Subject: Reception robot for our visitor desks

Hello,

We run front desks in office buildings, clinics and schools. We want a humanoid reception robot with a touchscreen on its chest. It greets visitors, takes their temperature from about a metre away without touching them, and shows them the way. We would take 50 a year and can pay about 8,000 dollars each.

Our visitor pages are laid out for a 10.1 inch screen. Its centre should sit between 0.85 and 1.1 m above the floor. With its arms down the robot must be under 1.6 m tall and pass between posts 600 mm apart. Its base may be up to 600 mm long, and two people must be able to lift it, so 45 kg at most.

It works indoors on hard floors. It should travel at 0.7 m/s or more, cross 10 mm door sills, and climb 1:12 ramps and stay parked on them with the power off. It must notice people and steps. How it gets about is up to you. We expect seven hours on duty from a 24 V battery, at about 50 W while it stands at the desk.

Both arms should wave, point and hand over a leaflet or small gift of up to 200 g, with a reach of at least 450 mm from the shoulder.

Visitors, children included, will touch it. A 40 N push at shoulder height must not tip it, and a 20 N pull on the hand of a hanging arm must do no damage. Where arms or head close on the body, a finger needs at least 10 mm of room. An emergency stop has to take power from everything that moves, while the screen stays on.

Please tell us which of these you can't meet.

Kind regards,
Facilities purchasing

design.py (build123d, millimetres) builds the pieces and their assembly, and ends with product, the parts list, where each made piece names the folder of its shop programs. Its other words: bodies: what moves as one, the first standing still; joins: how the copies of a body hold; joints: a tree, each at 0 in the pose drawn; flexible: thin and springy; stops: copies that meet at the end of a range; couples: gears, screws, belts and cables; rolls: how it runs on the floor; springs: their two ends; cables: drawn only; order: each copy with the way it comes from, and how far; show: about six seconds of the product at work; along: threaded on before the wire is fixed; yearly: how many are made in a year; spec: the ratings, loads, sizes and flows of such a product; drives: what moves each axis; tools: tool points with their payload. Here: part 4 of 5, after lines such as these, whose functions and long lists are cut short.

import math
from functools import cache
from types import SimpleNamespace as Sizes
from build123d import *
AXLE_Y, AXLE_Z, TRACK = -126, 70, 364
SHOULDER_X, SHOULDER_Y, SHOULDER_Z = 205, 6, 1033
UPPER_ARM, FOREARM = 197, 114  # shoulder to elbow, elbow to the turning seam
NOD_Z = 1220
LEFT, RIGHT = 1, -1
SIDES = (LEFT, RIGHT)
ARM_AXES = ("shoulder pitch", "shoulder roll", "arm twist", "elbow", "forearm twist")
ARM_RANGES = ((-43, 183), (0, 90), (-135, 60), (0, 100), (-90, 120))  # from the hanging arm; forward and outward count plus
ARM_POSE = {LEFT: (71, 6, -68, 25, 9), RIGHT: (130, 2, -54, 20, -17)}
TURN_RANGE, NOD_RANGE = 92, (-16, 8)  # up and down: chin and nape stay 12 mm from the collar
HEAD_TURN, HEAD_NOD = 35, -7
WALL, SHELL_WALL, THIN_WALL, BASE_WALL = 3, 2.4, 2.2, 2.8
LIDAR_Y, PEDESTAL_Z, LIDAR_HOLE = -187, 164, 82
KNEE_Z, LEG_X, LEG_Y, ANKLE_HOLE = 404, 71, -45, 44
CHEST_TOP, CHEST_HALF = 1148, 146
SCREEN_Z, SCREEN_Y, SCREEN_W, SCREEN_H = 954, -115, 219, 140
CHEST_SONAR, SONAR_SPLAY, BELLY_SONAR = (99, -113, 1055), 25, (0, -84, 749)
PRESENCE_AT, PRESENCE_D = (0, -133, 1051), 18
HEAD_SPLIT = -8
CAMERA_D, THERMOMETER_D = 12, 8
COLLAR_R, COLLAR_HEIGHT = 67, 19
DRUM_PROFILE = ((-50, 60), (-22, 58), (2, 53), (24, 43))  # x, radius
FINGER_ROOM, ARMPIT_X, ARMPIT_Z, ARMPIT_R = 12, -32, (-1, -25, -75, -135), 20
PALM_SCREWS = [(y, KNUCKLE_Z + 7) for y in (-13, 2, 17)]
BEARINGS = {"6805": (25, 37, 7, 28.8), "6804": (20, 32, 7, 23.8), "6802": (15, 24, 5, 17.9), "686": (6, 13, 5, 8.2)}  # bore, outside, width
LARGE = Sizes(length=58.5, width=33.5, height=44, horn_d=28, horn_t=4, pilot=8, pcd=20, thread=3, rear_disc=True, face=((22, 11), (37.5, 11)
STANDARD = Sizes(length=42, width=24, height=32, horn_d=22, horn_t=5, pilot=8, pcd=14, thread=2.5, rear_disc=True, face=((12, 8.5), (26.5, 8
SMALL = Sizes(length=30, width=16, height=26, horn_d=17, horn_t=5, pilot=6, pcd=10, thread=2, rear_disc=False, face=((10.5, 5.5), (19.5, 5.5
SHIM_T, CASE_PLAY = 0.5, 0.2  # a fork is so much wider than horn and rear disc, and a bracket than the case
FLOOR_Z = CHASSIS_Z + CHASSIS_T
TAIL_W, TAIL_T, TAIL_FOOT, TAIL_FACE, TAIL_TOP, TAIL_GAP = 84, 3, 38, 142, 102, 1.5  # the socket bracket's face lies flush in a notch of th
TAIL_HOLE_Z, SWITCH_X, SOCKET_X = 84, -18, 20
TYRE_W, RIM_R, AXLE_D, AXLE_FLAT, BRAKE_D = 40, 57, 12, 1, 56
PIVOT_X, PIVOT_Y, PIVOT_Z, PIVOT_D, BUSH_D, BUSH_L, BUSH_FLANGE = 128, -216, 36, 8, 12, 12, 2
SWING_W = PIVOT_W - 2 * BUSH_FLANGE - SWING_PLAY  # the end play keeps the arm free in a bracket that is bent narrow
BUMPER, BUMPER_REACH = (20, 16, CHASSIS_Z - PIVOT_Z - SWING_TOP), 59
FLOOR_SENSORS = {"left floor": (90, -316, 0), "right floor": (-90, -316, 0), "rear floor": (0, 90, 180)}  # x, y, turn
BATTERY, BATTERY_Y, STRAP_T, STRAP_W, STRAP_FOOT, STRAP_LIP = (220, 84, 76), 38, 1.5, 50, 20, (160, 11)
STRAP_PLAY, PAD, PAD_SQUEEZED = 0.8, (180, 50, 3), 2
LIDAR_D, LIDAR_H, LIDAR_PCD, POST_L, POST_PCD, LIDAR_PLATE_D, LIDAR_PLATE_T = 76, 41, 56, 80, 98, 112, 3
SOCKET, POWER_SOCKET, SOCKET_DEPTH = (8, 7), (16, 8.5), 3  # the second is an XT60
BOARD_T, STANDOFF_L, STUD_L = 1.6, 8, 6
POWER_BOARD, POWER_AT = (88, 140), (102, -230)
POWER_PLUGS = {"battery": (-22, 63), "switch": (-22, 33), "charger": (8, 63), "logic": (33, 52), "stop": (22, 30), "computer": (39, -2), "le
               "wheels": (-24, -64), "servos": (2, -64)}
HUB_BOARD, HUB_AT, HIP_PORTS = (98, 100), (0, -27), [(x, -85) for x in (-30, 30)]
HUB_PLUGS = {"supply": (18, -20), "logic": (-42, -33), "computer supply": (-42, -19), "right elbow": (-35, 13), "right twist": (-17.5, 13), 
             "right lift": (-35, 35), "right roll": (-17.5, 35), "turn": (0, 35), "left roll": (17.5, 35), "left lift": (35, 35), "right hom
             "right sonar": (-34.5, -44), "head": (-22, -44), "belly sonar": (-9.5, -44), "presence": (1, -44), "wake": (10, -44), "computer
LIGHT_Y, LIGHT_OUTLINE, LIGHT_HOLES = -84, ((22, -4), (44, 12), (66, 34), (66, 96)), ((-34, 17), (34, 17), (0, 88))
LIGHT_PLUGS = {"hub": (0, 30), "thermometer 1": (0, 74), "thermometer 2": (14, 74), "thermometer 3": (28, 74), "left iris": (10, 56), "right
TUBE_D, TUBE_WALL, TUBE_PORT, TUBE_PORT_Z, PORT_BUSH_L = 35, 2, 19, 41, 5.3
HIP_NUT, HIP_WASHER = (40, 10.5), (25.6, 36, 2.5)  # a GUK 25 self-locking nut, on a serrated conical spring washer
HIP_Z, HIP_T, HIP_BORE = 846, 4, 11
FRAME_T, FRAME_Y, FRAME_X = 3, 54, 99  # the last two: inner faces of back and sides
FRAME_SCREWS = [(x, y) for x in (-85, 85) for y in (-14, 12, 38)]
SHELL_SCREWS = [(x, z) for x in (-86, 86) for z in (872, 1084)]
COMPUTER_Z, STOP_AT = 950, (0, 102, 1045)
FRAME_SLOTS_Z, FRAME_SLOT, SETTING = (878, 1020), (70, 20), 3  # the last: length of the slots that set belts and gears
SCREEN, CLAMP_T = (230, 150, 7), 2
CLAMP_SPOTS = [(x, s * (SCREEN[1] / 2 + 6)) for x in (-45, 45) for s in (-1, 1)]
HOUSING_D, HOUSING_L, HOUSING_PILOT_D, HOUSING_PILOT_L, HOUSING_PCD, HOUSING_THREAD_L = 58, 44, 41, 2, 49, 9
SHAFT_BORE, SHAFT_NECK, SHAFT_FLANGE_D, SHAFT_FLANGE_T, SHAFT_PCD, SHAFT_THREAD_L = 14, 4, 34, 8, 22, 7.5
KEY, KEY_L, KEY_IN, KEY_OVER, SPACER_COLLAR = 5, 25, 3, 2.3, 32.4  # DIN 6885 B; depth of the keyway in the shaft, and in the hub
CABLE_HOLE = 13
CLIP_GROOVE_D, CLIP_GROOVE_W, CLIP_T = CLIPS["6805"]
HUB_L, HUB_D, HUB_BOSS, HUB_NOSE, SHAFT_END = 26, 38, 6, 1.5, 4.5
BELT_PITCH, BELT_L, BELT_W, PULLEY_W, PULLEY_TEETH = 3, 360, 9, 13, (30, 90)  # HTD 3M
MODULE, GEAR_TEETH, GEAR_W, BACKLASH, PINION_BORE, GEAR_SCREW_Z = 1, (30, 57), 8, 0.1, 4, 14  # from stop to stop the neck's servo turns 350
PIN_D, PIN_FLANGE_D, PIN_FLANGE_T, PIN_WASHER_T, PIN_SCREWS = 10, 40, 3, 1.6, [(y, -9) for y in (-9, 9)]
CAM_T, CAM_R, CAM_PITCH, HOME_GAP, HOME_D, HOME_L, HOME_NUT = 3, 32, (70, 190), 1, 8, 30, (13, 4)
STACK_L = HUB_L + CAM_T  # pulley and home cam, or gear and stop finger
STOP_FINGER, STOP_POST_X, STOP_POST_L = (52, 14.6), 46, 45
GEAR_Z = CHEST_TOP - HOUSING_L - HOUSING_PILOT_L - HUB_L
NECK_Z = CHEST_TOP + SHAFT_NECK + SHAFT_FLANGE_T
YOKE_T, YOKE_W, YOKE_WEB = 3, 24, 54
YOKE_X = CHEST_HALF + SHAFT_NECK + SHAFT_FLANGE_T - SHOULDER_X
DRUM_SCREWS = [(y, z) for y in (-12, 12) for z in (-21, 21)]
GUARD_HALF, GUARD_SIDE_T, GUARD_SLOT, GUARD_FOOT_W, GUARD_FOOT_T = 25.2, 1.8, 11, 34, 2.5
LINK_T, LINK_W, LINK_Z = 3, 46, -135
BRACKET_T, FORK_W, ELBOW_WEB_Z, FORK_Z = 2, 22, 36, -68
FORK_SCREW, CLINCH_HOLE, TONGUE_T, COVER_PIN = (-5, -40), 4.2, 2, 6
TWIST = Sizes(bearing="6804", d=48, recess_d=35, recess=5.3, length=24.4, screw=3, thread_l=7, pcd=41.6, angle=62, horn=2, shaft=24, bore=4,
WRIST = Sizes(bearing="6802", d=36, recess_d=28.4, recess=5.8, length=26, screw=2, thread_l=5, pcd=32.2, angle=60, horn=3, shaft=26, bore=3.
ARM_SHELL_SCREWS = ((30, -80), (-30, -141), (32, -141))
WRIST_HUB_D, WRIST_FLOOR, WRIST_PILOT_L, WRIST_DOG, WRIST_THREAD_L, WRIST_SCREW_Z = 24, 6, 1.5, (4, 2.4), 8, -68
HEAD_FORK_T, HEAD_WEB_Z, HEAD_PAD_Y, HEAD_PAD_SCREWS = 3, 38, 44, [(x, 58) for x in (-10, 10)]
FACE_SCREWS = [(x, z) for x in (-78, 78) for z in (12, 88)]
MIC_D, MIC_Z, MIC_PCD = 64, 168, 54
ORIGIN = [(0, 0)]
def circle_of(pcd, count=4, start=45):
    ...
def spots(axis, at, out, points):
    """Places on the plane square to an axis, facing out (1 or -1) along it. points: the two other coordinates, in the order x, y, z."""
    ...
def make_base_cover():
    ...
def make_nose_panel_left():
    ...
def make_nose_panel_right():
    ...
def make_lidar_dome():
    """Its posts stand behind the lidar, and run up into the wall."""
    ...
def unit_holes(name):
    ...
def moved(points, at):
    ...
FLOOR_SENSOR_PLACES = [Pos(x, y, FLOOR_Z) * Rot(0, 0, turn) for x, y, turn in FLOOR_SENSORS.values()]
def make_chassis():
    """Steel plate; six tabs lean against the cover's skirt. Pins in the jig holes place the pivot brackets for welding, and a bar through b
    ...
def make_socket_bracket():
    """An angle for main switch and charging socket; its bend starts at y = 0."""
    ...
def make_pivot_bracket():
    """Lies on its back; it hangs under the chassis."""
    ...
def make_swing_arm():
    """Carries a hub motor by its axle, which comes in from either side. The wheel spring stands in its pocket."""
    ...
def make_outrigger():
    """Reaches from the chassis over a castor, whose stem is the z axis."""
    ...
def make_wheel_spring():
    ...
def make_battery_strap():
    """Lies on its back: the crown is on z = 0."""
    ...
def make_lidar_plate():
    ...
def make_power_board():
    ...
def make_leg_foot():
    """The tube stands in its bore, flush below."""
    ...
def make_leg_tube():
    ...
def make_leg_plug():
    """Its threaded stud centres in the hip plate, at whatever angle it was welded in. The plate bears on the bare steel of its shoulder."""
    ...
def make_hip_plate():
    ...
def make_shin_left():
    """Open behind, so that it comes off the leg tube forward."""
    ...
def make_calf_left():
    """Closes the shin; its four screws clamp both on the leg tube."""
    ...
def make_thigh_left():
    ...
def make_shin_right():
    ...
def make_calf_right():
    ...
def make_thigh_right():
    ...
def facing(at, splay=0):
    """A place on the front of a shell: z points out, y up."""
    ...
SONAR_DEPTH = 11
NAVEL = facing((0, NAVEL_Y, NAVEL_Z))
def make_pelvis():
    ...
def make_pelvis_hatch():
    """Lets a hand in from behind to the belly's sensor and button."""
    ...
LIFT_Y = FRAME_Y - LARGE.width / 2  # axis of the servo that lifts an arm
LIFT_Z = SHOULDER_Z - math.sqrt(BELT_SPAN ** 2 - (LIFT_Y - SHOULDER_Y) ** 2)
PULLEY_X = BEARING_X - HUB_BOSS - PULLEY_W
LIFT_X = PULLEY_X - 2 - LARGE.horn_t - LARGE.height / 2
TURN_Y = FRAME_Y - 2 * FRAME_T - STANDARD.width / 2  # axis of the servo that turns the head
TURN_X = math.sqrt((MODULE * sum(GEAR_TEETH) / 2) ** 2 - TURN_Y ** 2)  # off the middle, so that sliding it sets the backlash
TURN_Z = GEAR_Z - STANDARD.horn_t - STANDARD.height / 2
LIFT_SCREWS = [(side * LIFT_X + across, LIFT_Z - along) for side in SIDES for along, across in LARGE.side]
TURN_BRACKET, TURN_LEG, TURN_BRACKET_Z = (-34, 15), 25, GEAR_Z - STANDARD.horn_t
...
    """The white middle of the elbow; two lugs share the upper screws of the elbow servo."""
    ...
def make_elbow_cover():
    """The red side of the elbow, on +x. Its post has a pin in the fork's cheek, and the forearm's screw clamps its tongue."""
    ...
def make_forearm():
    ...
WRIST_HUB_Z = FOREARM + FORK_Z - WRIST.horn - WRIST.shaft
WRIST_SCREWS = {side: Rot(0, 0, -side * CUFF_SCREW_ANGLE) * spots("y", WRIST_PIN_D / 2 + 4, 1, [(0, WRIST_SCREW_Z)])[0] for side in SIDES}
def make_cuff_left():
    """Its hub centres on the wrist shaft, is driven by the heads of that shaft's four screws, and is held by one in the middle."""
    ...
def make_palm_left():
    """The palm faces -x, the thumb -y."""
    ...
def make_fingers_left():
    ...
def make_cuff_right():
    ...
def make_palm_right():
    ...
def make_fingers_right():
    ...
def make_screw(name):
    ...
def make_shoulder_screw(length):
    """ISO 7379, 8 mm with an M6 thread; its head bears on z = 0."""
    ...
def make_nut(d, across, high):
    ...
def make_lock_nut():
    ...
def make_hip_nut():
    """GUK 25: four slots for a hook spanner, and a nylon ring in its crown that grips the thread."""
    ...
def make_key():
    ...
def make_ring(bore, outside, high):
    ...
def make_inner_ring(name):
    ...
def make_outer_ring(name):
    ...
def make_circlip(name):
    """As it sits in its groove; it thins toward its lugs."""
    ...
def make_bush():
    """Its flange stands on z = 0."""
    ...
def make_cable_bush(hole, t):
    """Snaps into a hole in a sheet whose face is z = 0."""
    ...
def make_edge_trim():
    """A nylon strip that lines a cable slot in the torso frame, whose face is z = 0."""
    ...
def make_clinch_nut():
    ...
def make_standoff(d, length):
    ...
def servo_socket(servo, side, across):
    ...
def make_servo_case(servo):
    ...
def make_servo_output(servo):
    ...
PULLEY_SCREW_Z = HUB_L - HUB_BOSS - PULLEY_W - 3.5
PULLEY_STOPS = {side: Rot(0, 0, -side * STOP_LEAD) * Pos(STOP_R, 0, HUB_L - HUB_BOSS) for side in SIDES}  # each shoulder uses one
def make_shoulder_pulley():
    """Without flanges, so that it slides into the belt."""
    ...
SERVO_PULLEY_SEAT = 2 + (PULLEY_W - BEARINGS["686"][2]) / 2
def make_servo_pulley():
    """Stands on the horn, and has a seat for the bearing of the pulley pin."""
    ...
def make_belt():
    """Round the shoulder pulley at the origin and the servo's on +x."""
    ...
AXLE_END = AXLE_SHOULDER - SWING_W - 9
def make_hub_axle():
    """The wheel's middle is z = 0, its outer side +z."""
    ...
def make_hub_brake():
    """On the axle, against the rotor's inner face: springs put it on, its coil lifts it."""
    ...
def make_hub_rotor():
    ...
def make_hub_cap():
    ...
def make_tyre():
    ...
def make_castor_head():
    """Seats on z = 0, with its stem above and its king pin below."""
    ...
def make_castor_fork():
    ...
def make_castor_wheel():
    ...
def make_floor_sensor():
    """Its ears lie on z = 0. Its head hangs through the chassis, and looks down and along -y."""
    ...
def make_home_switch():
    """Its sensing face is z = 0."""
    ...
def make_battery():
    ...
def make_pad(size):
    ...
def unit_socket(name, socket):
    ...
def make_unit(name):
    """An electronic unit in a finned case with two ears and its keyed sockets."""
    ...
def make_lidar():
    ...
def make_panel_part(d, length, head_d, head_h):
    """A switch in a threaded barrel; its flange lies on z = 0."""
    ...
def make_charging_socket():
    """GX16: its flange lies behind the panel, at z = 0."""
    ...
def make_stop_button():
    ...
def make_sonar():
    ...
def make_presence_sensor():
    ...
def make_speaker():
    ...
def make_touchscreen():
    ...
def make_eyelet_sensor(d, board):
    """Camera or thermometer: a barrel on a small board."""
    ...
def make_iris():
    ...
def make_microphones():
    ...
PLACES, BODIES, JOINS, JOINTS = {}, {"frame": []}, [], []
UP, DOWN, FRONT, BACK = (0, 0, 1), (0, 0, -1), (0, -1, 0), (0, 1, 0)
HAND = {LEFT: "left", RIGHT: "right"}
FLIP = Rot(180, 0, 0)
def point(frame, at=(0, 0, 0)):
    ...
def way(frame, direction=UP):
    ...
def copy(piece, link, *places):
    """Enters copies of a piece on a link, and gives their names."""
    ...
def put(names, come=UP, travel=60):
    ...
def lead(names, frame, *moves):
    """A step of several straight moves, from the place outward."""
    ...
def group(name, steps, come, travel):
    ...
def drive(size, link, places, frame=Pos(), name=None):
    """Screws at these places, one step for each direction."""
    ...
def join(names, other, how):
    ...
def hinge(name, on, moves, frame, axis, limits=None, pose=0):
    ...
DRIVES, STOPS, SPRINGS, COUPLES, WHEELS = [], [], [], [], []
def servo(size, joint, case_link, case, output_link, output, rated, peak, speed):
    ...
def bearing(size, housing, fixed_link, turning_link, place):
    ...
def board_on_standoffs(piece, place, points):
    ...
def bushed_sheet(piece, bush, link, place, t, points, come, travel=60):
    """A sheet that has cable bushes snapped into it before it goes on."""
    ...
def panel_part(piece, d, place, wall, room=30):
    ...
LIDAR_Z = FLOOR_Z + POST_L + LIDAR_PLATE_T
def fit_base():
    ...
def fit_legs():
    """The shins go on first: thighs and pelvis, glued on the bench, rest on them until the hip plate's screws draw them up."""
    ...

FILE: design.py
def fit_housing(name, place, link, ring):
    """A bearing housing on the torso frame, with the red ring on its face."""
    housing, width = copy("Bearing housing", "frame", place), BEARINGS["6805"][2]
    steps = [put(housing), put(bearing("6805", housing, "frame", link, place * Pos(0, 0, -width)), way(place), 20),
             put(copy("Bearing spacer", link, place * Pos(0, 0, HUB_Z + width)), way(place, DOWN), 50), put(bearing("6805", housing, "frame", link, place * Pos(0, 0, HUB_Z)), way(place, DOWN), 20)]
    return [*group(name + " bearings", steps, way(place), 60), *drive("ISO7380 M4x10", "frame", spots("z", -HOUSING_L - FRAME_T, -1, circle_of(HOUSING_PCD)), place),
            put(copy(ring, "frame", place), way(place)), *drive("ISO7380 M4x10", "frame", spots("z", WALL, 1, circle_of(HOUSING_PCD)), place)]


HUB_SEAT, HUB_END = Pos(0, 0, HUB_Z - HUB_L), Pos(0, 0, HUB_Z - STACK_L)


def fit_hub(wheel, plate, link, shaft, screw_z):
    """Pulley and home cam, or gear and stop finger, on the inner end of a hollow shaft, with key, set screw, shim ring and circlip."""
    clip = join(copy("Circlip", link, shaft * Pos(0, 0, CLIP_Z - CLIP_T)), [f"Hollow shaft-{len(PLACES['Hollow shaft'])}"], "snap")
    slid = lambda names, length: {"put": names, "path": [way(shaft, (0, 0, -length - SHIM_T - SHAFT_END - 1)), [0, -150, 0]]}
    return [slid(wheel, STACK_L), slid(plate, CAM_T), slid(copy("Key", link, shaft * HUB_END * lying(UP, (1, 0, 0), (KEY_FLOOR, 0, KEY_L / 2))), KEY_L),
            *drive("ISO4026 M4x5", link, spots("x", KEY_FLOOR + KEY + 5, 1, [(0, screw_z)]), shaft * HUB_SEAT),
            slid(copy("Shim ring", link, shaft * Pos(0, 0, CLIP_Z)), 0), slid(clip, 0)]


def fit_fork(servo_size, shim, link, horn, t, screw, come):
    """The shim of a fork, and its screws into horn and rear disc. horn: the frame of the servo's output."""
    face, pattern = span(servo_size) / 2, circle_of(servo_size.pcd)
    return [put(copy(shim, link, horn * Pos(0, 0, -face - SHIM_T)), come, 45), *drive(screw, link, spots("z", face + t, 1, pattern) + spots("z", -face - SHIM_T - t, -1, pattern), horn)]

def arm_frames(side):
    """Shoulder, upper arm, elbow, forearm and hand. The first two of the right arm are those of the left, turned round."""
    pitch, roll, twist, bend, wrist = ARM_POSE[side]
    about = 90 - 90 * side
    shoulder = Pos(side * SHOULDER_X, SHOULDER_Y, SHOULDER_Z) * Rot(-pitch, 0, 0) * Rot(0, 0, about)
    upper = shoulder * Rot(0, -roll, 0)
    elbow = upper * Pos(0, 0, -UPPER_ARM) * Rot(0, 0, about + side * twist)
    fore = elbow * Rot(-bend, 0, 0)
    return shoulder, upper, elbow, fore, fore * Pos(0, 0, -FOREARM) * Rot(0, 0, side * wrist)


def arm_links(side):
    return [f"{HAND[side]} {part}" for part in ("shoulder", "upper arm", "elbow", "forearm", "hand")]


def lying(x_dir, z_dir, at=(0, 0, 0)):
    return Plane(at, x_dir, z_dir).location


def fit_twist(unit, title, joint, sheet, t, link, turning_link, turning, motor, on_shaft):
    """A twist servo on a sheet; under it housing, bearings and shaft as one unit, and what is screwed to that. turning: the driven link's frame, at the sheet's underside."""
    on_top, width = Pos(0, 0, t + unit.servo.height / 2) * FLIP, BEARINGS[unit.bearing][2]
    housing, small = copy(f"{title} housing", link, sheet), unit.screw == 2
    upper, lower = (put(bearing(unit.bearing, housing, link, turning_link, sheet * Pos(0, 0, z)), way(sheet, come), 20) for z, come in ((-unit.recess - width, UP), (-unit.length, DOWN)))
    shaft, spacer, shim, clip = (put(copy(f"{title} {piece}", turning_link, turning * Pos(0, 0, z)), way(sheet, come), 40) for piece, z, come in
                                 (("shaft", -unit.horn, DOWN), ("spacer", width - unit.length, UP), ("shim ring", -unit.recess, UP), ("circlip", SHIM_T - unit.recess, UP)))
    join(clip["put"], shaft["put"], "snap")
    return [put(servo(motor[0], joint, link, sheet * on_top, turning_link, turning * on_top, *motor[1:]), way(sheet), 150),
            *drive("ISO4762 M2x6" if small else "ISO7380 M2.5x8", link, spots("z", 0, -1, face_holes(unit.servo)), sheet),
            *group(joint + " bearings", [put(housing), lower, shaft, spacer, upper, shim, clip], way(sheet, DOWN), 30), *on_shaft,
            *drive("ISO4762 M2x6" if small else "ISO7380 M3x8", link, spots("z", t, 1, housing_screws(unit)), sheet)]


def fit_arm(side):
    frames, links, hand = arm_frames(side), arm_links(side), HAND[side]
    (shoulder, upper, elbow, fore, palm), (l1, l2, l3, l4, l5) = frames, links
    j1, j2, j3, j4, j5 = joints = [f"{hand} {axis}" for axis in ARM_AXES]
    axes = ((-side, 0, 0), (0, -1, 0), (0, 0, side), (-1, 0, 0), (0, 0, side))
    for name, on, moves, frame, axis, limits, pose in zip(joints, ["frame", *links], links, frames, axes, ARM_RANGES, ARM_POSE[side]):
        hinge(name, on, moves, frame, axis, limits, pose)
    roll_servo, elbow_servo = lying(DOWN, BACK), lying(UP, (1, 0, 0), (ELBOW_SERVO_X, 0, 0))
    shaft = shoulder * lying(DOWN, (1, 0, 0), (CHEST_HALF - SHOULDER_X, 0, 0))
    both = lambda axis, at, points: [p for s in SIDES for p in spots(axis, s * at, s, points)]
    cheek = FOREARM_CHEEK

    forearm_fork = copy("Forearm fork", l4, fore * Pos(0, 0, FORK_Z))
    nuts = [put(join(copy("Clinch nut M3", l4, fore * seat * FLIP), forearm_fork, "press"), way(fore * seat, DOWN), 10) for seat in fork_screws(cheek - BRACKET_T)]
    dogs = drive("ISO4762 M2x30", l5, spots("z", WRIST_HUB_Z, -1, circle_of(SMALL.pcd)), palm)
    forearm = [put(forearm_fork), *nuts, *fit_twist(WRIST, "Wrist", j5, fore * Pos(0, 0, FORK_Z) * Rot(0, 0, 90), BRACKET_T, l4, l5, palm * Pos(0, 0, FOREARM + FORK_Z), ("Small", 0.4, 1.2, 120), dogs)]
    bracket = [put(copy("Elbow bracket", l3, elbow * ELBOW_BRACKET_PLACE), way(elbow, DOWN)), *drive("ISO4762 M2.5x30", l3, spots("z", ELBOW_WEB_Z - BRACKET_T, -1, circle_of(STANDARD.pcd)), elbow)]
    yoke = [put(copy("Hollow shaft", l1, shaft)), *bushed_sheet("Shoulder yoke", "Shoulder", l1, shoulder * YOKE_PLACE, YOKE_T, ORIGIN, way(shaft)),
            *drive("ISO7380 M4x8", l1, spots("z", YOKE_T, 1, circle_of(SHAFT_PCD)), shoulder * YOKE_PLACE)]
    fingers = [put(copy(f"Palm {hand}", l5, palm)), put(copy(f"Fingers {hand}", l5, palm), way(palm, DOWN), 30),
               *drive("TAPPING 2.9x9.5", l5, spots("x", -side * 7, -side, PALM_SCREWS), palm)]
    rear = (0, side, 0)
    steps = [put(copy("Arm link", l2, upper * Pos(0, 0, LINK_Z))),
             *fit_twist(TWIST, "Twist", j3, upper * Pos(0, 0, LINK_Z), LINK_T, l2, l3, elbow * Pos(0, 0, UPPER_ARM + LINK_Z), ("Standard", 1.5, 4.4, 90), bracket),
             put(servo("Large", j2, l2, upper * roll_servo, l1, shoulder * roll_servo, 3.5, 8.3, 60), way(upper, (1, 0, 0))),
             *drive("ISO7380 M3x8", l2, spots("x", -LARGE.width / 2 - LINK_T, -1, LINK_SCREWS), upper),
             put(copy("Shoulder guard", l2, upper), way(upper), 70), *drive("ISO7380 M3x8", l2, spots("x", LARGE.width / 2 + GUARD_FOOT_T, 1, GUARD_SCREWS), upper),
             put(servo("Standard", j4, l3, elbow * elbow_servo, l4, fore * elbow_servo, 1.5, 3, 90), way(elbow, DOWN)),
             *drive("ISO7380 M2.5x6", l3, both("y", BAND_SEAT, [(ELBOW_SERVO_X, STANDARD.side[0][0])]), elbow),
             put(copy("Elbow band", l3, elbow), way(elbow, (1, 0, 0))),
             *drive("ISO7380 M2.5x8", l3, both("y", BAND_SEAT + 2, [(ELBOW_SERVO_X, STANDARD.side[1][0])]), elbow),
             *group(l4, forearm, way(fore, DOWN), 70),
             *fit_fork(STANDARD, "Standard shim", l4, fore * elbow_servo, BRACKET_T, "ISO7380 M2.5x6", way(fore, FRONT)),
             *(put(copy("Elbow cover", l4, fore * Rot(0, 0, 90 - 90 * s)), way(fore, (s, 0, 0)), 40) for s in SIDES),
             put(copy("Forearm", l4, fore), way(fore, DOWN), 100),
             *drive("ISO7380 M3x10", l4, fork_screws(cheek + TONGUE_T + 4), fore),
             put(copy(f"Cuff {hand}", l5, palm), way(palm, DOWN)),
             *drive("ISO7380 M4x12", l5, spots("z", WRIST_HUB_Z - WRIST_FLOOR, -1, ORIGIN), palm),
             *group(l5, fingers, way(palm, DOWN), 60), *drive("TAPPING 2.9x13", l5, [WRIST_SCREWS[side]], palm),
             *group(l1, yoke, way(shoulder, (-1, 0, 0)), 60),
             *fit_fork(LARGE, "Large shim", l1, shoulder * roll_servo, YOKE_T, "ISO7380 M3x6", way(shoulder)),
             put(copy(f"Upper arm rear {hand}", l2, upper), way(upper, rear), 70),
             *drive("ISO7380 M3x8", l2, spots("y", side * (LARGE.height / 2 + WALL), side, ARM_SHELL_SEATS), upper),
             put(copy(f"Upper arm front {hand}", l2, upper), way(upper, (0, -side, 0)), 70),
             *drive("TAPPING 2.9x9.5", l2, spots("y", side * WALL, side, ARM_SHELL_SCREWS), upper),
             put(copy("Shoulder drum", l1, shoulder) + copy("Shoulder cap", l1, shoulder), way(shaft, DOWN), 170),
             *drive("ISO7380 M3x6", l1, spots("x", DRUM_PROFILE[0][0], -1, DRUM_SCREWS), shoulder)]

    motor, lift = f"{hand} lift motor", lying(DOWN, (side, 0, 0), (side * LIFT_X, LIFT_Y, LIFT_Z))
    horn = lift * Pos(0, 0, span(LARGE) / 2)
    small = copy("Servo pulley", motor, horn)
    large, cam = copy("Shoulder pulley", l1, shaft * HUB_SEAT), copy("Home cam", l1, shaft * (HUB_END if side == LEFT else HUB_SEAT * FLIP))
    (dog,), (stops,) = drive("ISO4762 M4x8", l1, [PULLEY_STOPS[side]], shaft * HUB_SEAT), drive("ISO4762 M4x8", "frame", spots("x", side * FRAME_X, -side, STOP_SCREWS))
    STOPS.extend({"joint": j1, "at": at - ARM_POSE[side][0], "between": [*dog["put"], screw]} for at, screw in zip(ARM_RANGES[0], stops["put"]))
    hub = [{"group": f"{hand} shoulder pulley", "steps": [put(large), dog]}, *fit_hub([f"@{hand} shoulder pulley"], cam, l1, shaft, PULLEY_SCREW_Z)]
    belt = copy("Belt", "frame", lying((0, LIFT_Y - SHOULDER_Y, LIFT_Z - SHOULDER_Z), (1, 0, 0), (side * (PULLEY_X + PULLEY_W / 2), SHOULDER_Y, SHOULDER_Z)))
    hinge(motor, "frame", motor, lift, (0, 0, -side))
    COUPLES.append({"follows": motor, "drive": j1, "between": small + large, "belt": belt[0]})
    pulley = [put(small), put(bearing("686", small, motor, "frame", horn * Pos(0, 0, SERVO_PULLEY_SEAT)), way(lift), 20)]  # pressed on the bench, off the servo
    unit = [put(servo("Large", j1, "frame", lift, motor, lift, 6, 12, 60)), *group(f"{hand} servo pulley", pulley, way(lift), 60),
            *drive("ISO7380 M3x16", motor, spots("z", PULLEY_W, 1, circle_of(LARGE.pcd)), horn),
            lead(belt, Pos(), (0, (LIFT_Y - SHOULDER_Y) * 0.9, (LIFT_Z - SHOULDER_Z) * 0.9), (side * 30, 0, 0))]  # hung over the flanges by its wide end
    pin, washers = pin_place(side), spots("z", PIN_FLANGE_T, 1, PIN_SCREWS)
    # The pin is pushed down until the belt is tight, and screwed fast; the servo follows it unloaded, and is screwed fast last.
    return [stops, *group(motor, unit, FRONT, 150), *group(f"{hand} arm", steps, (side, 0, 0), 120), *hub,
            put(copy("Pulley pin", "frame", pin), way(pin), 25), put(copy("Large washer M4", "frame", *[pin * place for place in washers]), way(pin), 10),
            *drive("ISO7380 M4x8", "frame", [place * Pos(0, 0, PIN_WASHER_T) for place in washers], pin),
            *drive("ISO7380 M3x8", "frame", spots("y", FRAME_Y + FRAME_T, 1, [p for p in LIFT_SCREWS if p[0] * side > 0])), *fit_home_switch(side)]


def pin_place(side):
    return lying((0, side, 0), (side, 0, 0), (side * (FRAME_X + FRAME_T), LIFT_Y, LIFT_Z))


def fit_home_switch(side):
    at = lambda y, out: spots("y", y, out, [(side * HOME_X, SHOULDER_Z)])
    return [put(copy("Panel nut M8", "frame", *at(FRAME_Y, -1)), UP, 40), put(copy("Home switch", "frame", *at(SHOULDER_Y + CAM_R + HOME_GAP, 1)), BACK, 40),
            put(copy("Panel nut M8", "frame", *at(FRAME_Y + FRAME_T, 1)), BACK, 20)]


NECK = Pos(0, 0, NOD_Z) * Rot(0, 0, HEAD_TURN)
HEAD = NECK * Rot(HEAD_NOD, 0, 0)


def fit_neck():
    """Its steps, and apart from them that of the stop posts, which wait until the shoulders' pulleys have passed."""
    clocked = HEAD_TURN - 90  # the key faces forward
    shaft, holder = Pos(0, 0, CHEST_TOP) * Rot(0, 0, clocked), Pos(TURN_X, TURN_Y, TURN_BRACKET_Z)
    turn, mesh = Pos(TURN_X, TURN_Y, TURN_Z), math.degrees(math.atan2(TURN_Y, TURN_X))
    phase = Rot(0, 0, ((mesh - clocked) * GEAR_TEETH[1] - 180) / GEAR_TEETH[0] + mesh - 180)
    pinion = copy("Neck pinion", "turn motor", Pos(TURN_X, TURN_Y, GEAR_Z) * phase)
    hinge("neck turn", "frame", "neck", NECK, UP, (-TURN_RANGE, TURN_RANGE), HEAD_TURN)
    hinge("neck nod", "neck", "head", NECK, (1, 0, 0), NOD_RANGE, HEAD_NOD)
    hinge("turn motor", "frame", "turn motor", turn, UP)
    unit = [put(servo("Standard", "neck turn", "frame", turn * Rot(0, 0, 180), "turn motor", turn * phase, 2.7, 8, 60)), put(copy("Turn bracket", "frame", holder)),
            *drive("ISO7380 M2.5x8", "frame", spots("z", FRAME_T, 1, face_holes(STANDARD)), holder * Rot(0, 0, 180)), put(pinion),
            *drive("ISO4762 M2.5x12", "turn motor", spots("z", GEAR_W, 1, circle_of(STANDARD.pcd)), Pos(TURN_X, TURN_Y, GEAR_Z) * phase)]
    stem = [put(copy("Hollow shaft", "neck", shaft)), *bushed_sheet("Neck bracket", "Neck", "neck", NECK * Pos(0, 0, NECK_Z - NOD_Z), BRACKET_T, ORIGIN, UP),
            *drive("ISO7380 M4x8", "neck", spots("z", NECK_Z - NOD_Z + BRACKET_T, 1, circle_of(SHAFT_PCD)), NECK)]
    gear, finger, posts = copy("Neck gear", "neck", shaft * HUB_SEAT), copy("Stop finger", "neck", shaft * HUB_END), copy("Stop post", "frame", *spots("y", FRAME_Y, -1, STOP_POSTS))
    STOPS.extend({"joint": "neck turn", "at": side * TURN_RANGE - HEAD_TURN, "between": [*finger, post]} for side, post in zip(SIDES, posts))
    COUPLES.append({"follows": "turn motor", "drive": "neck turn", "ratio": -GEAR_TEETH[1] / GEAR_TEETH[0], "between": pinion + gear})
    return [*fit_housing("neck", Pos(0, 0, CHEST_TOP), "neck", "Collar"),
            put(join(copy("Neck sleeve", "frame", Pos(0, 0, CHEST_TOP + COLLAR_HEIGHT)), ["Collar-1"], "glue")),
            *group("neck", stem, UP, 140), *fit_hub(gear, finger, "neck", shaft, GEAR_SCREW_Z),
            {"group": "turn motor", "steps": unit}, lead(["@turn motor"], Pos(), (0, 0, -GEAR_W - 0.5), (35, 0, 0), (0, -150, 0)),
            *drive("ISO7380 M4x8", "frame", spots("y", FRAME_Y + FRAME_T, 1, moved(TURN_SCREWS, (TURN_X, TURN_BRACKET_Z))))], put(posts, FRONT, 120)


def fit_torso():
    chest, back, screen = copy("Chest", "frame", Pos()), copy("Back", "frame", Pos()), facing((0, SCREEN_Y, SCREEN_Z))
    clamps = [place * Rot(0, 0, 0 if z > 0 else 180) for place, (_, z) in zip(spots("y", SCREEN_BACK, 1, moved(CLAMP_SPOTS, (0, SCREEN_Z))), CLAMP_SPOTS)]
    inward = lambda piece, place, depth: {"put": join(copy(piece, "frame", place), chest, "glue"), "path": [way(place, (0, 0, -depth)), [0, 200, 0]]}
    front = [put(chest), put(copy("Touchscreen", "frame", screen), BACK, 190), put(copy("Screen clamp", "frame", *clamps), BACK, 180),
             *drive("TAPPING 2.9x9.5", "frame", [place * Pos(0, 0, CLAMP_T) for place in clamps]),
             *(inward("Ultrasonic pair", place, 16) for place in CHEST_SONARS), inward("Presence sensor", facing(PRESENCE_AT), 20), *(inward("Speaker", place, 30) for place in SPEAKERS)]
    frame = copy("Torso frame", "frame", FRAME_PLACE)
    trims = join(copy("Edge trim", "frame", *[FRAME_PLACE * Pos(0, z, FRAME_T) for z in FRAME_SLOTS_Z]), frame, "snap")
    shoulders = [step for side in SIDES for step in fit_housing(arm_links(side)[0], spots("x", side * CHEST_HALF, side, [(SHOULDER_Y, SHOULDER_Z)])[0], arm_links(side)[0], "Shoulder ring")]
    neck, stop_posts = fit_neck()
    return [*group("torso frame", [put(frame), put(trims, FRONT, 15)], UP, 60), *drive("ISO7380 M4x8", "frame", spots("z", HIP_Z + HIP_T + FRAME_T, 1, FRAME_SCREWS)),
            *shoulders, *neck, *fit_arm(LEFT), *fit_arm(RIGHT), stop_posts,
            *board_on_standoffs("Main computer", spots("y", FRAME_Y + FRAME_T, 1, [(0, COMPUTER_Z)])[0], unit_holes("Main computer")),
            {"group": "chest", "steps": front}, lead(["@chest"], Pos(), (0, -165, 0), (0, 0, -100)),
            *group("back", [put(back), *panel_part("Stop button", 22, STOP_PLACE, WALL, 45)], BACK, 120),
            *drive("TAPPING 3.9x16", "frame", spots("y", FRAME_Y + FRAME_T + WALL, 1, SHELL_SCREWS))]


def fit_head():
    nod = lying(BACK, (1, 0, 0))
    rear, face, crown = (copy(piece, "head", HEAD) for piece in ("Rear head", "Face", "Crown"))
    glued = lambda piece, place, other: join(copy(piece, "head", HEAD * place), other, "glue")
    skull = [put(crown), put(copy("Microphone array", "head", HEAD * Pos(0, HEAD_SPLIT, MIC_Z)), way(HEAD, DOWN), 80),
             *drive("TAPPING 2.9x9.5", "head", spots("z", MIC_Z - BOARD_T, -1, MIC_SCREWS), HEAD), put(join(rear, crown, "glue"), way(HEAD, DOWN), 100)]
    mask = [put(face), put(glued("Window", WINDOW, face), way(HEAD, FRONT)), put(glued("Mouth diffuser", Pos(), face), way(HEAD, FRONT)),
            put(glued("Camera", WINDOW, face), way(HEAD, BACK), 120),
            *(put(glued("Thermometer", seat, face), way(HEAD * seat, DOWN), 120) for seat in THERMOMETER_SEATS)]
    for side in SIDES:
        eye, ring = eye_place(side) * Pos(0, 0, EYE_DEPTH), glued(f"Eye ring {HAND[side]}", Pos(), face)
        white = glued("Eye diffuser", eye, ring)
        mask += group(f"{HAND[side]} eye", [put(ring), put(white, way(HEAD * eye, DOWN), 30), put(glued("Iris display", eye, white), way(HEAD * eye, DOWN), 30)], way(HEAD * eye), 40)
    mask += [put(copy("Light board", "head", HEAD * LIGHT_PLACE * Pos(0, 0, -BOARD_T)), way(HEAD, BACK), 100),
             *drive("TAPPING 2.9x9.5", "head", spots("z", -BOARD_T, -1, LIGHT_HOLES), HEAD * LIGHT_PLACE)]
    return [put(servo("Standard", "neck nod", "neck", NECK * nod, "head", HEAD * nod, 1.5, 1.5, 45)),
            *drive("ISO7380 M2.5x6", "neck", [p for s in SIDES for p in spots("x", s * ((STANDARD.height + CASE_PLAY) / 2 + BRACKET_T), s, NOD_SCREWS)], NECK),
            put(copy("Head fork", "head", HEAD * Pos(0, 0, HEAD_WEB_Z) * FLIP), way(HEAD)),
            *fit_fork(STANDARD, "Standard shim", "head", HEAD * nod, HEAD_FORK_T, "ISO7380 M2.5x6", way(HEAD, FRONT)),
            *group("skull", skull, way(HEAD, BACK), 180), *drive("TAPPING 3.9x13", "head", spots("y", HEAD_PAD_Y - HEAD_FORK_T, -1, HEAD_PAD_SCREWS), HEAD),
            *group("face", mask, way(HEAD, FRONT), 130), *drive("TAPPING 2.9x9.5", "head", spots("y", HEAD_SPLIT + WALL, 1, FACE_SCREWS), HEAD),
            *(put(join(copy(f"Ear {HAND[side]}", "head", HEAD), rear, "snap"), way(HEAD, (side, 0, 0))) for side in SIDES)]


# Service: with shins and skirt screws off, the base cover slides up the leg tubes and bares battery, fuses, boards and lidar; a wheel drops out with its pivot screw.
# Four screws free chest and back, for belts, gears, hub board and computer; an arm then comes out whole after the neck's stop post and its own circlip, shim ring, set screw and key.
# With the ears pulled off, four more free the face; two free the hatch in the pelvis.
ORDER = fit_base() + fit_legs() + fit_torso() + fit_head()


# ---------------------------------------------------------------- cables
# Their plugs, and the ties that hold them to standoffs, posts and brackets, are left out

CABLES = []
WIRE_D = {4: 4.5, 2.5: 3.6}  # by mm2; they bear 40 A and 25 A
BUS_D = 4  # a servo lead: 2 x 0.5 mm2 for 12 V and a pair of 0.14 mm2 for RS-485, behind a fuse of 4 A at most
LOGIC_D = 4.5  # 2 x 0.75 mm2, which bears 6 A


def on(link, frame, *points):
    return [(link, Vector(point(frame, at))) for at in points]


def fixed(*points):
    return on("frame", Pos(), *points)


def rounded(d, runs):
    """Link, place and heading along these corners, each rounded to four diameters where there is room."""
    links, at = zip(*[corner for run in runs for corner in run])
    legs = [b - a for a, b in zip(at, at[1:])]
    turns = [0, *(math.tan(math.radians(a.get_angle(b)) / 2) for a, b in zip(legs, legs[1:])), 0]
    through = [(links[0], at[0], legs[0])]
    for k in range(1, len(legs)):
        before, after = legs[k - 1].normalized(), legs[k].normalized()
        if turns[k] < 0.01:
            through.append((links[k], at[k], after))
            continue
        radius = min(4 * d, *(leg.length / (turns[k] + other) for leg, other in ((legs[k - 1], turns[k - 1]), (legs[k], turns[k + 1]))))
        middle = at[k] + (after - before).normalized() * radius * (math.hypot(1, turns[k]) - 1)
        through += [(links[k], at[k] - before * radius * turns[k], before), (links[k], middle, before + after), (links[k], at[k] + after * radius * turns[k], after)]
    through.append((links[-1], at[-1], legs[-1]))
    through = [this for this, following in zip(through, through[1:]) if (following[1] - this[1]).length > 0.3] + through[-1:]
    return [(link, place, heading.normalized()) for link, place, heading in through]


def lay(d, through, finish):
    CABLES.append({"d": d, "finish": finish, "through": [[link, [round(v, 2) for v in place], [round(v, 4) for v in heading]] for link, place, heading in through]})


def cable(d, *runs, finish="black rubber"):
    lay(d, rounded(d, runs), finish)


def pair(square, *runs):
    """A red and a black silicone wire of so many mm2, side by side along x where they start."""
    d, aside = WIRE_D[square], Vector(1, 0, 0)
    through, offsets = rounded(d, runs), []
    for (_, _, before), (_, _, heading) in zip(through[:1] + through, through):
        aside -= (before + heading) * (aside.dot(heading) / (1 + before.dot(heading)))
        offsets.append(aside * d / 2)
    for side, finish in zip(SIDES, ("red rubber", "black rubber")):
        lay(d, [(link, place + offset * side, heading) for (link, place, heading), offset in zip(through, offsets)], finish)


def plug(board, name, z):
    """From a plug on the power or hub board, straight up to z."""
    plugs, at, floor = {"power": (POWER_PLUGS, POWER_AT, FLOOR_Z), "hub": (HUB_PLUGS, HUB_AT, HIP_Z + HIP_T)}[board]
    (x, y), = moved([plugs[name]], at)
    return fixed((x, y, floor + STANDOFF_L + BOARD_T), (x, y, z))


def into(link, place, depth, lead_in):
    """Straight into the back of a part that reaches so deep behind its place."""
    return on(link, place, (0, 0, -depth - lead_in), (0, 0, -depth))


def socket_lead(link, place, servo, side, across, length):
    """Straight out of a servo's socket."""
    return on(link, place * servo_socket(servo, side, across), (0, 0, -2.5), (0, 0, length))


PORT_Z = FLOOR_Z + TUBE_PORT_Z


def leg_lane(side, offset, top):
    """From the port of a leg tube, up to z over the hip plate."""
    return fixed((side * LEG_X, LEG_Y + offset, PORT_Z + 1), (side * LEG_X, LEG_Y + offset, top))


def unit_lead(name, socket, length):
    """Straight out of a socket of an electronic unit."""
    return on("frame", PLACES[name][0] * unit_socket(name, socket), (0, 0, -SOCKET_DEPTH), (0, 0, length))


def from_computer(socket):
    """From the main computer, forward through the nearer slot of the torso frame."""
    start = unit_lead("Main computer", socket, 0)[0]
    x, y, z = start[1]
    slot = FRAME_SLOTS_Z[z > COMPUTER_Z]
    return [start, *fixed((x, y, slot), (x, FRAME_Y - 20, slot))]


def neck_lane(x, y, z):
    """From z up through the neck's shaft; it twists over the shaft's length."""
    return on("frame", Rot(0, 0, HEAD_TURN), (x, y, z)) + on("neck", NECK, (x, y, NECK_Z - NOD_Z + 12))


def wire_base():
    red, motion = "red rubber", lambda socket, length: unit_lead("Motion computer", socket, length)
    pair(4, fixed((36, BATTERY_Y - BATTERY[1] / 2, 120), (36, -100, 120)), plug("power", "battery", 114)[::-1])
    pair(4, fixed((SWITCH_X, TAIL_FACE - 28, TAIL_HOLE_Z), (SWITCH_X, 92, TAIL_HOLE_Z), (SWITCH_X, 92, 144), (SWITCH_X, -50, 144), (52, -135, 130)), plug("power", "switch", 128)[::-1])
    pair(2.5, plug("power", "wheels", 112), fixed((54, -250, 116), (48, -202, 116)), unit_lead("Wheel driver", "supply", 26)[::-1])
    pair(2.5, plug("power", "servos", 116), fixed((112, -200, 128), (116, -70, 128)), unit_lead("Converter", "in", 38)[::-1])
    pair(4, unit_lead("Converter", "out", 14), fixed((116, LEG_Y - 3, 96)), leg_lane(LEFT, -3, 902), plug("hub", "supply", 902)[::-1])
    cable(5, fixed((SOCKET_X, TAIL_FACE - TAIL_T - 12, TAIL_HOLE_Z), (SOCKET_X, 94, TAIL_HOLE_Z), (SOCKET_X, 94, 143), (30, -70, 143), (92, -112, 112)), plug("power", "charger", 110)[::-1], finish=red)
    cable(LOGIC_D, plug("power", "logic", 103), fixed((100, -140, 102), (84, -118, 90), (-98, -118, 90), (-116, -70, 116)), unit_lead("Logic converter", "in", 36)[::-1], finish=red)
    # The leads of motors and brakes are free for 120 mm or more from their swing arms.
    for side, bow, lead_in in ((LEFT, (), 36), (RIGHT, ((-78, AXLE_Y, AXLE_Z), (-78, AXLE_Y, 114)), 24)):
        axle = on(f"{HAND[side]} swing arm", Pos(), (side * (TRACK / 2 + AXLE_END), AXLE_Y, AXLE_Z), *bow[:1])
        cable(5, axle, fixed(*bow[1:]), unit_lead("Wheel driver", HAND[side], lead_in)[::-1])
    for side, run in ((LEFT, ((146, -200, 114),)), (RIGHT, ((-110, -142, 124), (48, -142, 120), (62, -216, 104), (116, -276, 98)))):
        brake = on(f"{HAND[side]} swing arm", Pos(side * (PIVOT_X + SWING_W / 2 + 8), AXLE_Y), (0, 0, AXLE_Z + BRAKE_D / 2), (0, 0, 122))
        cable(3, brake, fixed(*run), plug("power", f"{HAND[side]} brake", 110 if side == LEFT else 98)[::-1], finish="yellow rubber")
    cable(3, motion("bus", 26), fixed((-46, -100, 110)), unit_lead("Wheel driver", "bus", 20)[::-1])
    cable(3, motion("lidar", 28), fixed((0, LIDAR_Y, 112), (0, LIDAR_Y, LIDAR_Z)))
    cable(3, motion("power board", 24), fixed((56, -112, 104), (98, -180, 98)), plug("power", "computer", 94)[::-1])
    runs = (((46, -150, 100), (50, -270, 100)), ((-46, -150, 100), (-50, -270, 100)), ((0, -16, 146), (0, 60, 146)))
    for name, place, run, (out, down) in zip(FLOOR_SENSORS, FLOOR_SENSOR_PLACES, runs, ((16, 36), (16, 36), (40, 82))):
        cable(3, motion(name, out), fixed(*run), into("frame", place * FLIP, 6 - SOCKET_DEPTH, down))
    cable(LOGIC_D, unit_lead("Logic converter", "base", 50), fixed((-122, -24, 132), (-104, -76, 126)), motion("supply", 40)[::-1], finish=red)
    cable(4, plug("power", "stop", 112), fixed((96, -100, 106), (30, -80, 100), (30, LEG_Y + 4.5, PORT_Z - 1)), leg_lane(LEFT, 4.5, 880),
          fixed((66, 20, 880), (22, 32, 878), (22, 62, 878), (0, 62, 1003), (0, 72, 1018), (0, 72, STOP_AT[2] - 11)), finish="yellow rubber")
    cable(LOGIC_D, unit_lead("Logic converter", "torso", 16), fixed((-116, LEG_Y - 3, 96)), leg_lane(RIGHT, -3, 900), plug("hub", "logic", 900)[::-1], finish=red)
    cable(5, motion("network", 16), leg_lane(RIGHT, 3, 878), fixed((-62, 8, 878), (-24, 24, 876)), from_computer("network")[::-1], finish="blue rubber")


def wire_torso():
    for side, place, speaker in zip(SIDES, CHEST_SONARS, SPEAKERS):
        lift = lying(DOWN, (side, 0, 0), (side * LIFT_X, LIFT_Y, LIFT_Z))
        cable(BUS_D, plug("hub", f"{HAND[side]} lift", 890), socket_lead("frame", lift, LARGE, 1, -1, 19)[::-1])
        home = (side * HOME_X, SHOULDER_Y + CAM_R + HOME_GAP + HOME_L, SHOULDER_Z)
        cable(3, plug("hub", f"{HAND[side]} home", FRAME_SLOTS_Z[1]), fixed((side * 27, 84, FRAME_SLOTS_Z[1]), (home[0], 84, SHOULDER_Z), home))
        cable(3, plug("hub", f"{HAND[side]} sonar", 1000), into("frame", place, SONAR_DEPTH + BOARD_T, 22))
        cable(2.5, unit_lead("Main computer", HAND[side], 48), fixed((side * 106.5, 55, 930)), into("frame", speaker, 14, 9.5))
    for name, port, place, depth in zip(("belly sonar", "wake"), HIP_PORTS, (facing(BELLY_SONAR), NAVEL), (SONAR_DEPTH + BOARD_T, 18)):
        cable(2.5, plug("hub", name, 880), fixed((*port, 880), (*port, 830)), into("frame", place, depth, 24))
    cable(2.5, plug("hub", "presence", PRESENCE_AT[2]), into("frame", facing(PRESENCE_AT), SONAR_DEPTH + 3, 0)[1:])
    cable(LOGIC_D, plug("hub", "computer supply", 904), fixed((-9, -28, 904), (-9, 10, 898)), from_computer("supply")[::-1], finish="red rubber")
    cable(3, plug("hub", "computer", 912), fixed((8, 0, 912)), from_computer("hub")[::-1])
    cable(5, fixed((-14, SCREEN_BACK + 9, SCREEN_Z), (-14, -45, SCREEN_Z)), from_computer("screen")[::-1])


def wire_head():
    turn, nod, lane = Pos(TURN_X, TURN_Y, TURN_Z) * Rot(0, 0, 180), NECK * lying(BACK, (1, 0, 0)), 3.8
    light = lambda name, z, out: on("head", HEAD * LIGHT_PLACE, (*LIGHT_PLUGS[name], z), (*LIGHT_PLUGS[name], out))
    past_servo = lambda x: on("neck", NECK, (x, -22, -14))
    cable(BUS_D, plug("hub", "turn", 930), fixed((22, 6, 1000)), socket_lead("frame", turn, STANDARD, 1, -1, 16)[::-1])
    cable(BUS_D, plug("hub", "nod", 960), neck_lane(0, lane, 1000), socket_lead("neck", nod, STANDARD, -1, 1, 14)[::-1])
    cable(4, plug("hub", "head", 980), neck_lane(-lane, 0, 1050), past_servo(-7), on("head", HEAD, (-7, -40, 20)), light("hub", -BOARD_T, -30)[::-1])
    cable(3.5, from_computer("camera"), neck_lane(lane, 0, FRAME_SLOTS_Z[1]), past_servo(7), on("head", HEAD, (16, -42, 30)), into("head", HEAD * WINDOW, WINDOW_BLOCK + BOARD_T, 50))
    cable(3.5, from_computer("microphones"), fixed((-12, -6, FRAME_SLOTS_Z[1])), neck_lane(0, -lane, 1032), past_servo(0), on("head", HEAD, (3, -30, 40), (0, HEAD_SPLIT, 120), (0, HEAD_SPLIT, MIC_Z - BOARD_T)))
    for k, seat in enumerate(THERMOMETER_SEATS, 1):
        cable(2, light(f"thermometer {k}", -BOARD_T, -18), into("head", HEAD * seat, WINDOW_BLOCK + BOARD_T, 34))
    for side in SIDES:
        cable(2, light(f"{HAND[side]} iris", 0, 9), into("head", HEAD * eye_place(side), EYE_T + 2 - EYE_DEPTH, 8.5))

def wire_arm(side):
    """Three leads pass the shoulder shaft, in which they twist. None is tied between the yoke and its plug, so that the loops can feed the joints."""
    (shoulder, upper, elbow, fore, _), (l1, l2, l3, l4, _) = arm_frames(side), arm_links(side)
    roll, bend = upper * lying(DOWN, BACK), elbow * lying(UP, (1, 0, 0), (ELBOW_SERVO_X, 0, 0))
    twist, wrist = upper * Pos(0, 0, LINK_Z + LINK_T + STANDARD.height / 2) * FLIP, fore * Pos(0, 0, FORK_Z + BRACKET_T + SMALL.height / 2) * Rot(0, 0, 90) * FLIP

    def through_shaft(name, y, z, bottom):
        """Bundled in the shaft and the guard's slot, then side by side between arm link and shell."""
        _, across, up = point(shoulder, (0, y, z))
        riser, lane = [(side * (42 + SHOULDER_Z - up), across, height) for height in (950, up)], ARMPIT_X + 6.5
        return plug("hub", f"{HAND[side]} {name}", 890) + fixed(*riser) + on(l1, shoulder, (-100, y, z), (YOKE_X, y, z), (lane, 2 * y, z)) + on(l2, upper, (lane, 2 * y, bottom))

    def s_loop(y, out):
        return on(l2, upper, (8, y, -91), (8, y, -57), (4, out * 30, -57))

    # Roll: over its 90 degrees each lead winds 45 mm round the servo. Each hangs in a U through the arm link's slot, which gives 55 mm.
    # Twist: its ends ask 30 mm more than its middle. The arch that follows the U gives 40 mm more.
    cable(BUS_D, through_shaft("roll", 0, 2.5, -86), socket_lead(l2, roll, LARGE, 1, side, 44)[::-1])
    cable(BUS_D, through_shaft("twist", -side * 2.2, -1.3, -91), s_loop(-side * 4.4, -side), socket_lead(l2, twist, STANDARD, side, -1, 18)[::-1])
    cable(BUS_D, through_shaft("elbow", side * 2.2, -1.3, -91), s_loop(side * 4.4, side), on(l2, upper, (4, side * 30, -146)),
          on(l3, elbow, (-side * 9.5, BAND_PORT_Y + 2.5, 31)), socket_lead(l3, bend, STANDARD, -1, -side, 12.5)[::-1])
    # Elbow: a flat lead of 4 x 0.5 mm2, bowed 25 mm longer than the straight arm asks, passes between band and fork.
    cable(1.8, socket_lead(l3, bend, STANDARD, 1, 1, 10), on(l3, elbow, (-10, -22, -5), (-10, -12, -21)), on(l4, fore, (19.1, 2, -19)), socket_lead(l4, wrist, SMALL, 1, -1, 11.1)[::-1])


wire_base()
wire_torso()
wire_head()
for arm_side in SIDES:
    wire_arm(arm_side)


def placed(name, piece):
    return [place * piece for place in PLACES[name]]


if __name__ == "__main__":
    assembly = Compound(children=[
        *placed("Base cover", make_base_cover()),  # Base cover
        *placed("Nose panel left", make_nose_panel_left()),  # Nose panel left
        *placed("Nose panel right", make_nose_panel_right()),  # Nose panel right
        *placed("Lidar dome", make_lidar_dome()),  # Lidar dome
        *placed("Chassis", make_chassis()),  # Chassis
        *placed("Pivot bracket", make_pivot_bracket()),  # Pivot bracket
        *placed("Socket bracket", make_socket_bracket()),  # Socket bracket
        *placed("Swing arm", make_swing_arm()),  # Swing arm
        *placed("Outrigger", make_outrigger()),  # Outrigger
        *placed("Wheel spring", make_wheel_spring()),  # Wheel spring
        *placed("Battery strap", make_battery_strap()),  # Battery strap
        *placed("Lidar plate", make_lidar_plate()),  # Lidar plate
        *placed("Power board", make_power_board()),  # Power board
        *placed("Leg foot", make_leg_foot()),  # Leg foot
        *placed("Leg tube", make_leg_tube()),  # Leg tube
        *placed("Leg plug", make_leg_plug()),  # Leg plug
        *placed("Hip plate", make_hip_plate()),  # Hip plate
        *placed("Shin left", make_shin_left()),  # Shin left
        *placed("Shin right", make_shin_right()),  # Shin right
        *placed("Calf left", make_calf_left()),  # Calf left
        *placed("Calf right", make_calf_right()),  # Calf right
        *placed("Thigh left", make_thigh_left()),  # Thigh left
        *placed("Thigh right", make_thigh_right()),  # Thigh right
        *placed("Pelvis", make_pelvis()),  # Pelvis
        *placed("Pelvis hatch", make_pelvis_hatch()),  # Pelvis hatch
        *placed("Torso frame", make_torso_frame()),  # Torso frame
        *placed("Hub board", make_hub_board()),  # Hub board
        *placed("Bearing housing", make_bearing_housing()),  # Bearing housing
        *placed("Bearing spacer", make_bearing_spacer()),  # Bearing spacer
        *placed("Hollow shaft", make_hollow_shaft()),  # Hollow shaft
        *placed("Home cam", make_home_cam()),  # Home cam
        *placed("Stop finger", make_stop_finger()),  # Stop finger
        *placed("Pulley pin", make_pulley_pin()),  # Pulley pin
        *placed("Turn bracket", make_turn_bracket()),  # Turn bracket
        *placed("Neck gear", make_neck_gear()),  # Neck gear
        *placed("Neck pinion", make_neck_pinion()),  # Neck pinion
        *placed("Chest", make_chest()),  # Chest
        *placed("Back", make_back()),  # Back
        *placed("Screen clamp", make_screen_clamp()),  # Screen clamp
        *placed("Shoulder ring", make_shoulder_ring()),  # Shoulder ring
        *placed("Collar", make_collar()),  # Collar
        *placed("Neck sleeve", make_neck_sleeve()),  # Neck sleeve
        *placed("Neck bracket", make_neck_bracket()),  # Neck bracket
        *placed("Head fork", make_head_fork()),  # Head fork
        *placed("Face", make_face_shell()),  # Face
        *placed("Rear head", make_rear_head()),  # Rear head
        *placed("Crown", make_crown()),  # Crown
        *placed("Ear left", make_ear_left()),  # Ear left
        *placed("Ear right", make_ear_right()),  # Ear right
        *placed("Eye ring left", make_eye_ring_left()),  # Eye ring left
        *placed("Eye ring right", make_eye_ring_right()),  # Eye ring right
        *placed("Eye diffuser", make_eye_diffuser()),  # Eye diffuser
        *placed("Mouth diffuser", make_mouth_diffuser()),  # Mouth diffuser
        *placed("Window", make_window()),  # Window
        *placed("Light board", make_light_board()),  # Light board
        *placed("Shoulder yoke", make_shoulder_yoke()),  # Shoulder yoke
        *placed("Shoulder drum", make_shoulder_drum()),  # Shoulder drum
        *placed("Shoulder cap", make_shoulder_cap()),  # Shoulder cap
        *placed("Shoulder guard", make_shoulder_guard()),  # Shoulder guard
        *placed("Arm link", make_arm_link()),  # Arm link
        *placed("Twist housing", make_twist_housing()),  # Twist housing
        *placed("Twist shaft", make_twist_shaft()),  # Twist shaft
        *placed("Twist spacer", make_twist_spacer()),  # Twist spacer
        *placed("Wrist housing", make_wrist_housing()),  # Wrist housing
        *placed("Wrist shaft", make_wrist_shaft()),  # Wrist shaft
        *placed("Wrist spacer", make_wrist_spacer()),  # Wrist spacer
        *placed("Elbow bracket", make_elbow_bracket()),  # Elbow bracket
        *placed("Forearm fork", make_forearm_fork()),  # Forearm fork
        *placed("Large shim", make_large_shim()),  # Large shim
        *placed("Standard shim", make_standard_shim()),  # Standard shim
        *placed("Upper arm rear left", make_upper_arm_rear_left()),  # Upper arm rear left
        *placed("Upper arm front left", make_upper_arm_front_left()),  # Upper arm front left
        *placed("Upper arm rear right", make_upper_arm_rear_right()),  # Upper arm rear right
        *placed("Upper arm front right", make_upper_arm_front_right()),  # Upper arm front right
        *placed("Elbow band", make_elbow_band()),  # Elbow band
        *placed("Elbow cover", make_elbow_cover()),  # Elbow cover
        *placed("Forearm", make_forearm()),  # Forearm
        *placed("Cuff left", make_cuff_left()),  # Cuff left
        *placed("Cuff right", make_cuff_right()),  # Cuff right
        *placed("Palm left", make_palm_left()),  # Palm left
        *placed("Palm right", make_palm_right()),  # Palm right
        *placed("Fingers left", make_fingers_left()),  # Fingers left
        *placed("Fingers right", make_fingers_right()),  # Fingers right
        *placed("Hub motor axle", make_hub_axle()),  # Hub motor axle
        *placed("Hub motor brake", make_hub_brake()),  # Hub motor brake
        *placed("Hub motor rotor", make_hub_rotor()),  # Hub motor rotor
        *placed("Hub motor cap", make_hub_cap()),  # Hub motor cap
        *placed("Tyre", make_tyre()),  # Tyre
        *placed("Castor head", make_castor_head()),  # Castor head
        *placed("Castor fork", make_castor_fork()),  # Castor fork
        *placed("Castor wheel", make_castor_wheel()),  # Castor wheel
        *placed("Large servo case", make_servo_case(LARGE)),  # Large servo case
        *placed("Large servo output", make_servo_output(LARGE)),  # Large servo output
        *placed("Standard servo case", make_servo_case(STANDARD)),  # Standard servo case
        *placed("Standard servo output", make_servo_output(STANDARD)),  # Standard servo output
        *placed("Small servo case", make_servo_case(SMALL)),  # Small servo case
        *placed("Small servo output", make_servo_output(SMALL)),  # Small servo output
        *placed("Shoulder pulley", make_shoulder_pulley()),  # Shoulder pulley
        *placed("Servo pulley", make_servo_pulley()),  # Servo pulley
        *placed("Belt", make_belt()),  # Belt
        *placed("Bearing 6805 inner ring", make_inner_ring("6805")),  # Bearing 6805 inner ring
        *placed("Bearing 6805 outer ring", make_outer_ring("6805")),  # Bearing 6805 outer ring
        *placed("Bearing 6804 inner ring", make_inner_ring("6804")),  # Bearing 6804 inner ring
        *placed("Bearing 6804 outer ring", make_outer_ring("6804")),  # Bearing 6804 outer ring
        *placed("Bearing 6802 inner ring", make_inner_ring("6802")),  # Bearing 6802 inner ring
        *placed("Bearing 6802 outer ring", make_outer_ring("6802")),  # Bearing 6802 outer ring
        *placed("Bearing 686 inner ring", make_inner_ring("686")),  # Bearing 686 inner ring
        *placed("Bearing 686 outer ring", make_outer_ring("686")),  # Bearing 686 outer ring
        *placed("Pivot bush", make_bush()),  # Pivot bush
        *placed("Pivot screw", make_shoulder_screw(40)),  # Pivot screw
        *placed("Bump stop", make_pad(BUMPER)),  # Bump stop
        *placed("Lock nut M6", make_lock_nut()),  # Lock nut M6
        *placed("Clinch nut M3", make_clinch_nut()),  # Clinch nut M3
        *placed("Edge trim", make_edge_trim()),  # Edge trim
        *placed("Battery pad", make_pad(PAD)),  # Battery pad
        *placed("Leg cable bush", make_cable_bush(TUBE_PORT, PORT_BUSH_L)),  # Leg cable bush
        *placed("Axle nut M12", make_nut(12, 18, 6)),  # Axle nut M12
        *placed("Circlip", make_circlip("6805")),  # Circlip
        *placed("Twist circlip", make_circlip(TWIST.bearing)),  # Twist circlip
        *placed("Wrist circlip", make_circlip(WRIST.bearing)),  # Wrist circlip
        *placed("Shim ring", make_ring(25, 35, SHIM_T)),  # Shim ring
        *placed("Twist shim ring", make_ring(BEARINGS[TWIST.bearing][0], TWIST.shim, SHIM_T)),  # Twist shim ring
        *placed("Wrist shim ring", make_ring(BEARINGS[WRIST.bearing][0], WRIST.shim, SHIM_T)),  # Wrist shim ring
        *placed("Key", make_key()),  # Key
        *placed("Hip nut", make_hip_nut()),  # Hip nut
        *placed("Hip washer", make_ring(*HIP_WASHER)),  # Hip washer
        *placed("Large washer M4", make_ring(4.3, 12, PIN_WASHER_T)),  # Large washer M4
        *placed("Hip cable bush", make_cable_bush(HIP_BORE, HIP_T)),  # Hip cable bush
        *placed("Shoulder cable bush", make_cable_bush(CABLE_HOLE, YOKE_T)),  # Shoulder cable bush
        *placed("Neck cable bush", make_cable_bush(CABLE_HOLE, BRACKET_T)),  # Neck cable bush
        *placed("Standoff M3", make_standoff(3, STANDOFF_L)),  # Standoff M3
        *placed("Lidar post", make_standoff(4, POST_L)),  # Lidar post
        *placed("Stop post", make_standoff(4, STOP_POST_L)),  # Stop post
        *placed("Battery", make_battery()),  # Battery
        *placed("Wheel driver", make_unit("Wheel driver")),  # Wheel driver
        *placed("Motion computer", make_unit("Motion computer")),  # Motion computer
        *placed("Converter", make_unit("Converter")),  # Converter
        *placed("Logic converter", make_unit("Logic converter")),  # Logic converter
        *placed("Main computer", make_unit("Main computer")),  # Main computer
        *placed("Lidar", make_lidar()),  # Lidar
        *placed("Floor sensor", make_floor_sensor()),  # Floor sensor
        *placed("Home switch", make_home_switch()),  # Home switch
        *placed("Main switch", make_panel_part(22, 28, 25, 3)),  # Main switch
        *placed("Charging socket", make_charging_socket()),  # Charging socket
        *placed("Wake button", make_panel_part(12, 18, 14, 1.5)),  # Wake button
        *placed("Stop button", make_stop_button()),  # Stop button
        *placed("Panel nut M22", make_nut(22, 26, 3)),  # Panel nut M22
        *placed("Panel nut M16", make_nut(16, 18, 2)),  # Panel nut M16
        *placed("Panel nut M12", make_nut(12, 14, 2)),  # Panel nut M12
        *placed("Panel nut M8", make_nut(HOME_D, *HOME_NUT)),  # Panel nut M8
        *placed("Touchscreen", make_touchscreen()),  # Touchscreen
        *placed("Ultrasonic pair", make_sonar()),  # Ultrasonic pair
        *placed("Presence sensor", make_presence_sensor()),  # Presence sensor
        *placed("Speaker", make_speaker()),  # Speaker
        *placed("Camera", make_eyelet_sensor(CAMERA_D, (24, 18))),  # Camera
        *placed("Thermometer", make_eyelet_sensor(THERMOMETER_D, (11, 17))),  # Thermometer
        *placed("Iris display", make_iris()),  # Iris display
        *placed("Microphone array", make_microphones()),  # Microphone array
        *placed("Set screw M4x5", make_screw("ISO4026 M4x5")),  # Set screw M4x5
        *placed("Set screw M6x10", make_screw("ISO4026 M6x10")),  # Set screw M6x10
        *placed("Cap screw M2.5x12", make_screw("ISO4762 M2.5x12")),  # Cap screw M2.5x12
        *placed("Cap screw M2.5x30", make_screw("ISO4762 M2.5x30")),  # Cap screw M2.5x30
        *placed("Cap screw M2x30", make_screw("ISO4762 M2x30")),  # Cap screw M2x30
        *placed("Cap screw M2x6", make_screw("ISO4762 M2x6")),  # Cap screw M2x6
        *placed("Cap screw M4x8", make_screw("ISO4762 M4x8")),  # Cap screw M4x8
        *placed("Cap screw M6x12", make_screw("ISO4762 M6x12")),  # Cap screw M6x12
        *placed("Cap screw M6x35", make_screw("ISO4762 M6x35")),  # Cap screw M6x35
        *placed("Button screw M2.5x6", make_screw("ISO7380 M2.5x6")),  # Button screw M2.5x6
        *placed("Button screw M2.5x8", make_screw("ISO7380 M2.5x8")),  # Button screw M2.5x8
        *placed("Button screw M3x10", make_screw("ISO7380 M3x10")),  # Button screw M3x10
        *placed("Button screw M3x16", make_screw("ISO7380 M3x16")),  # Button screw M3x16
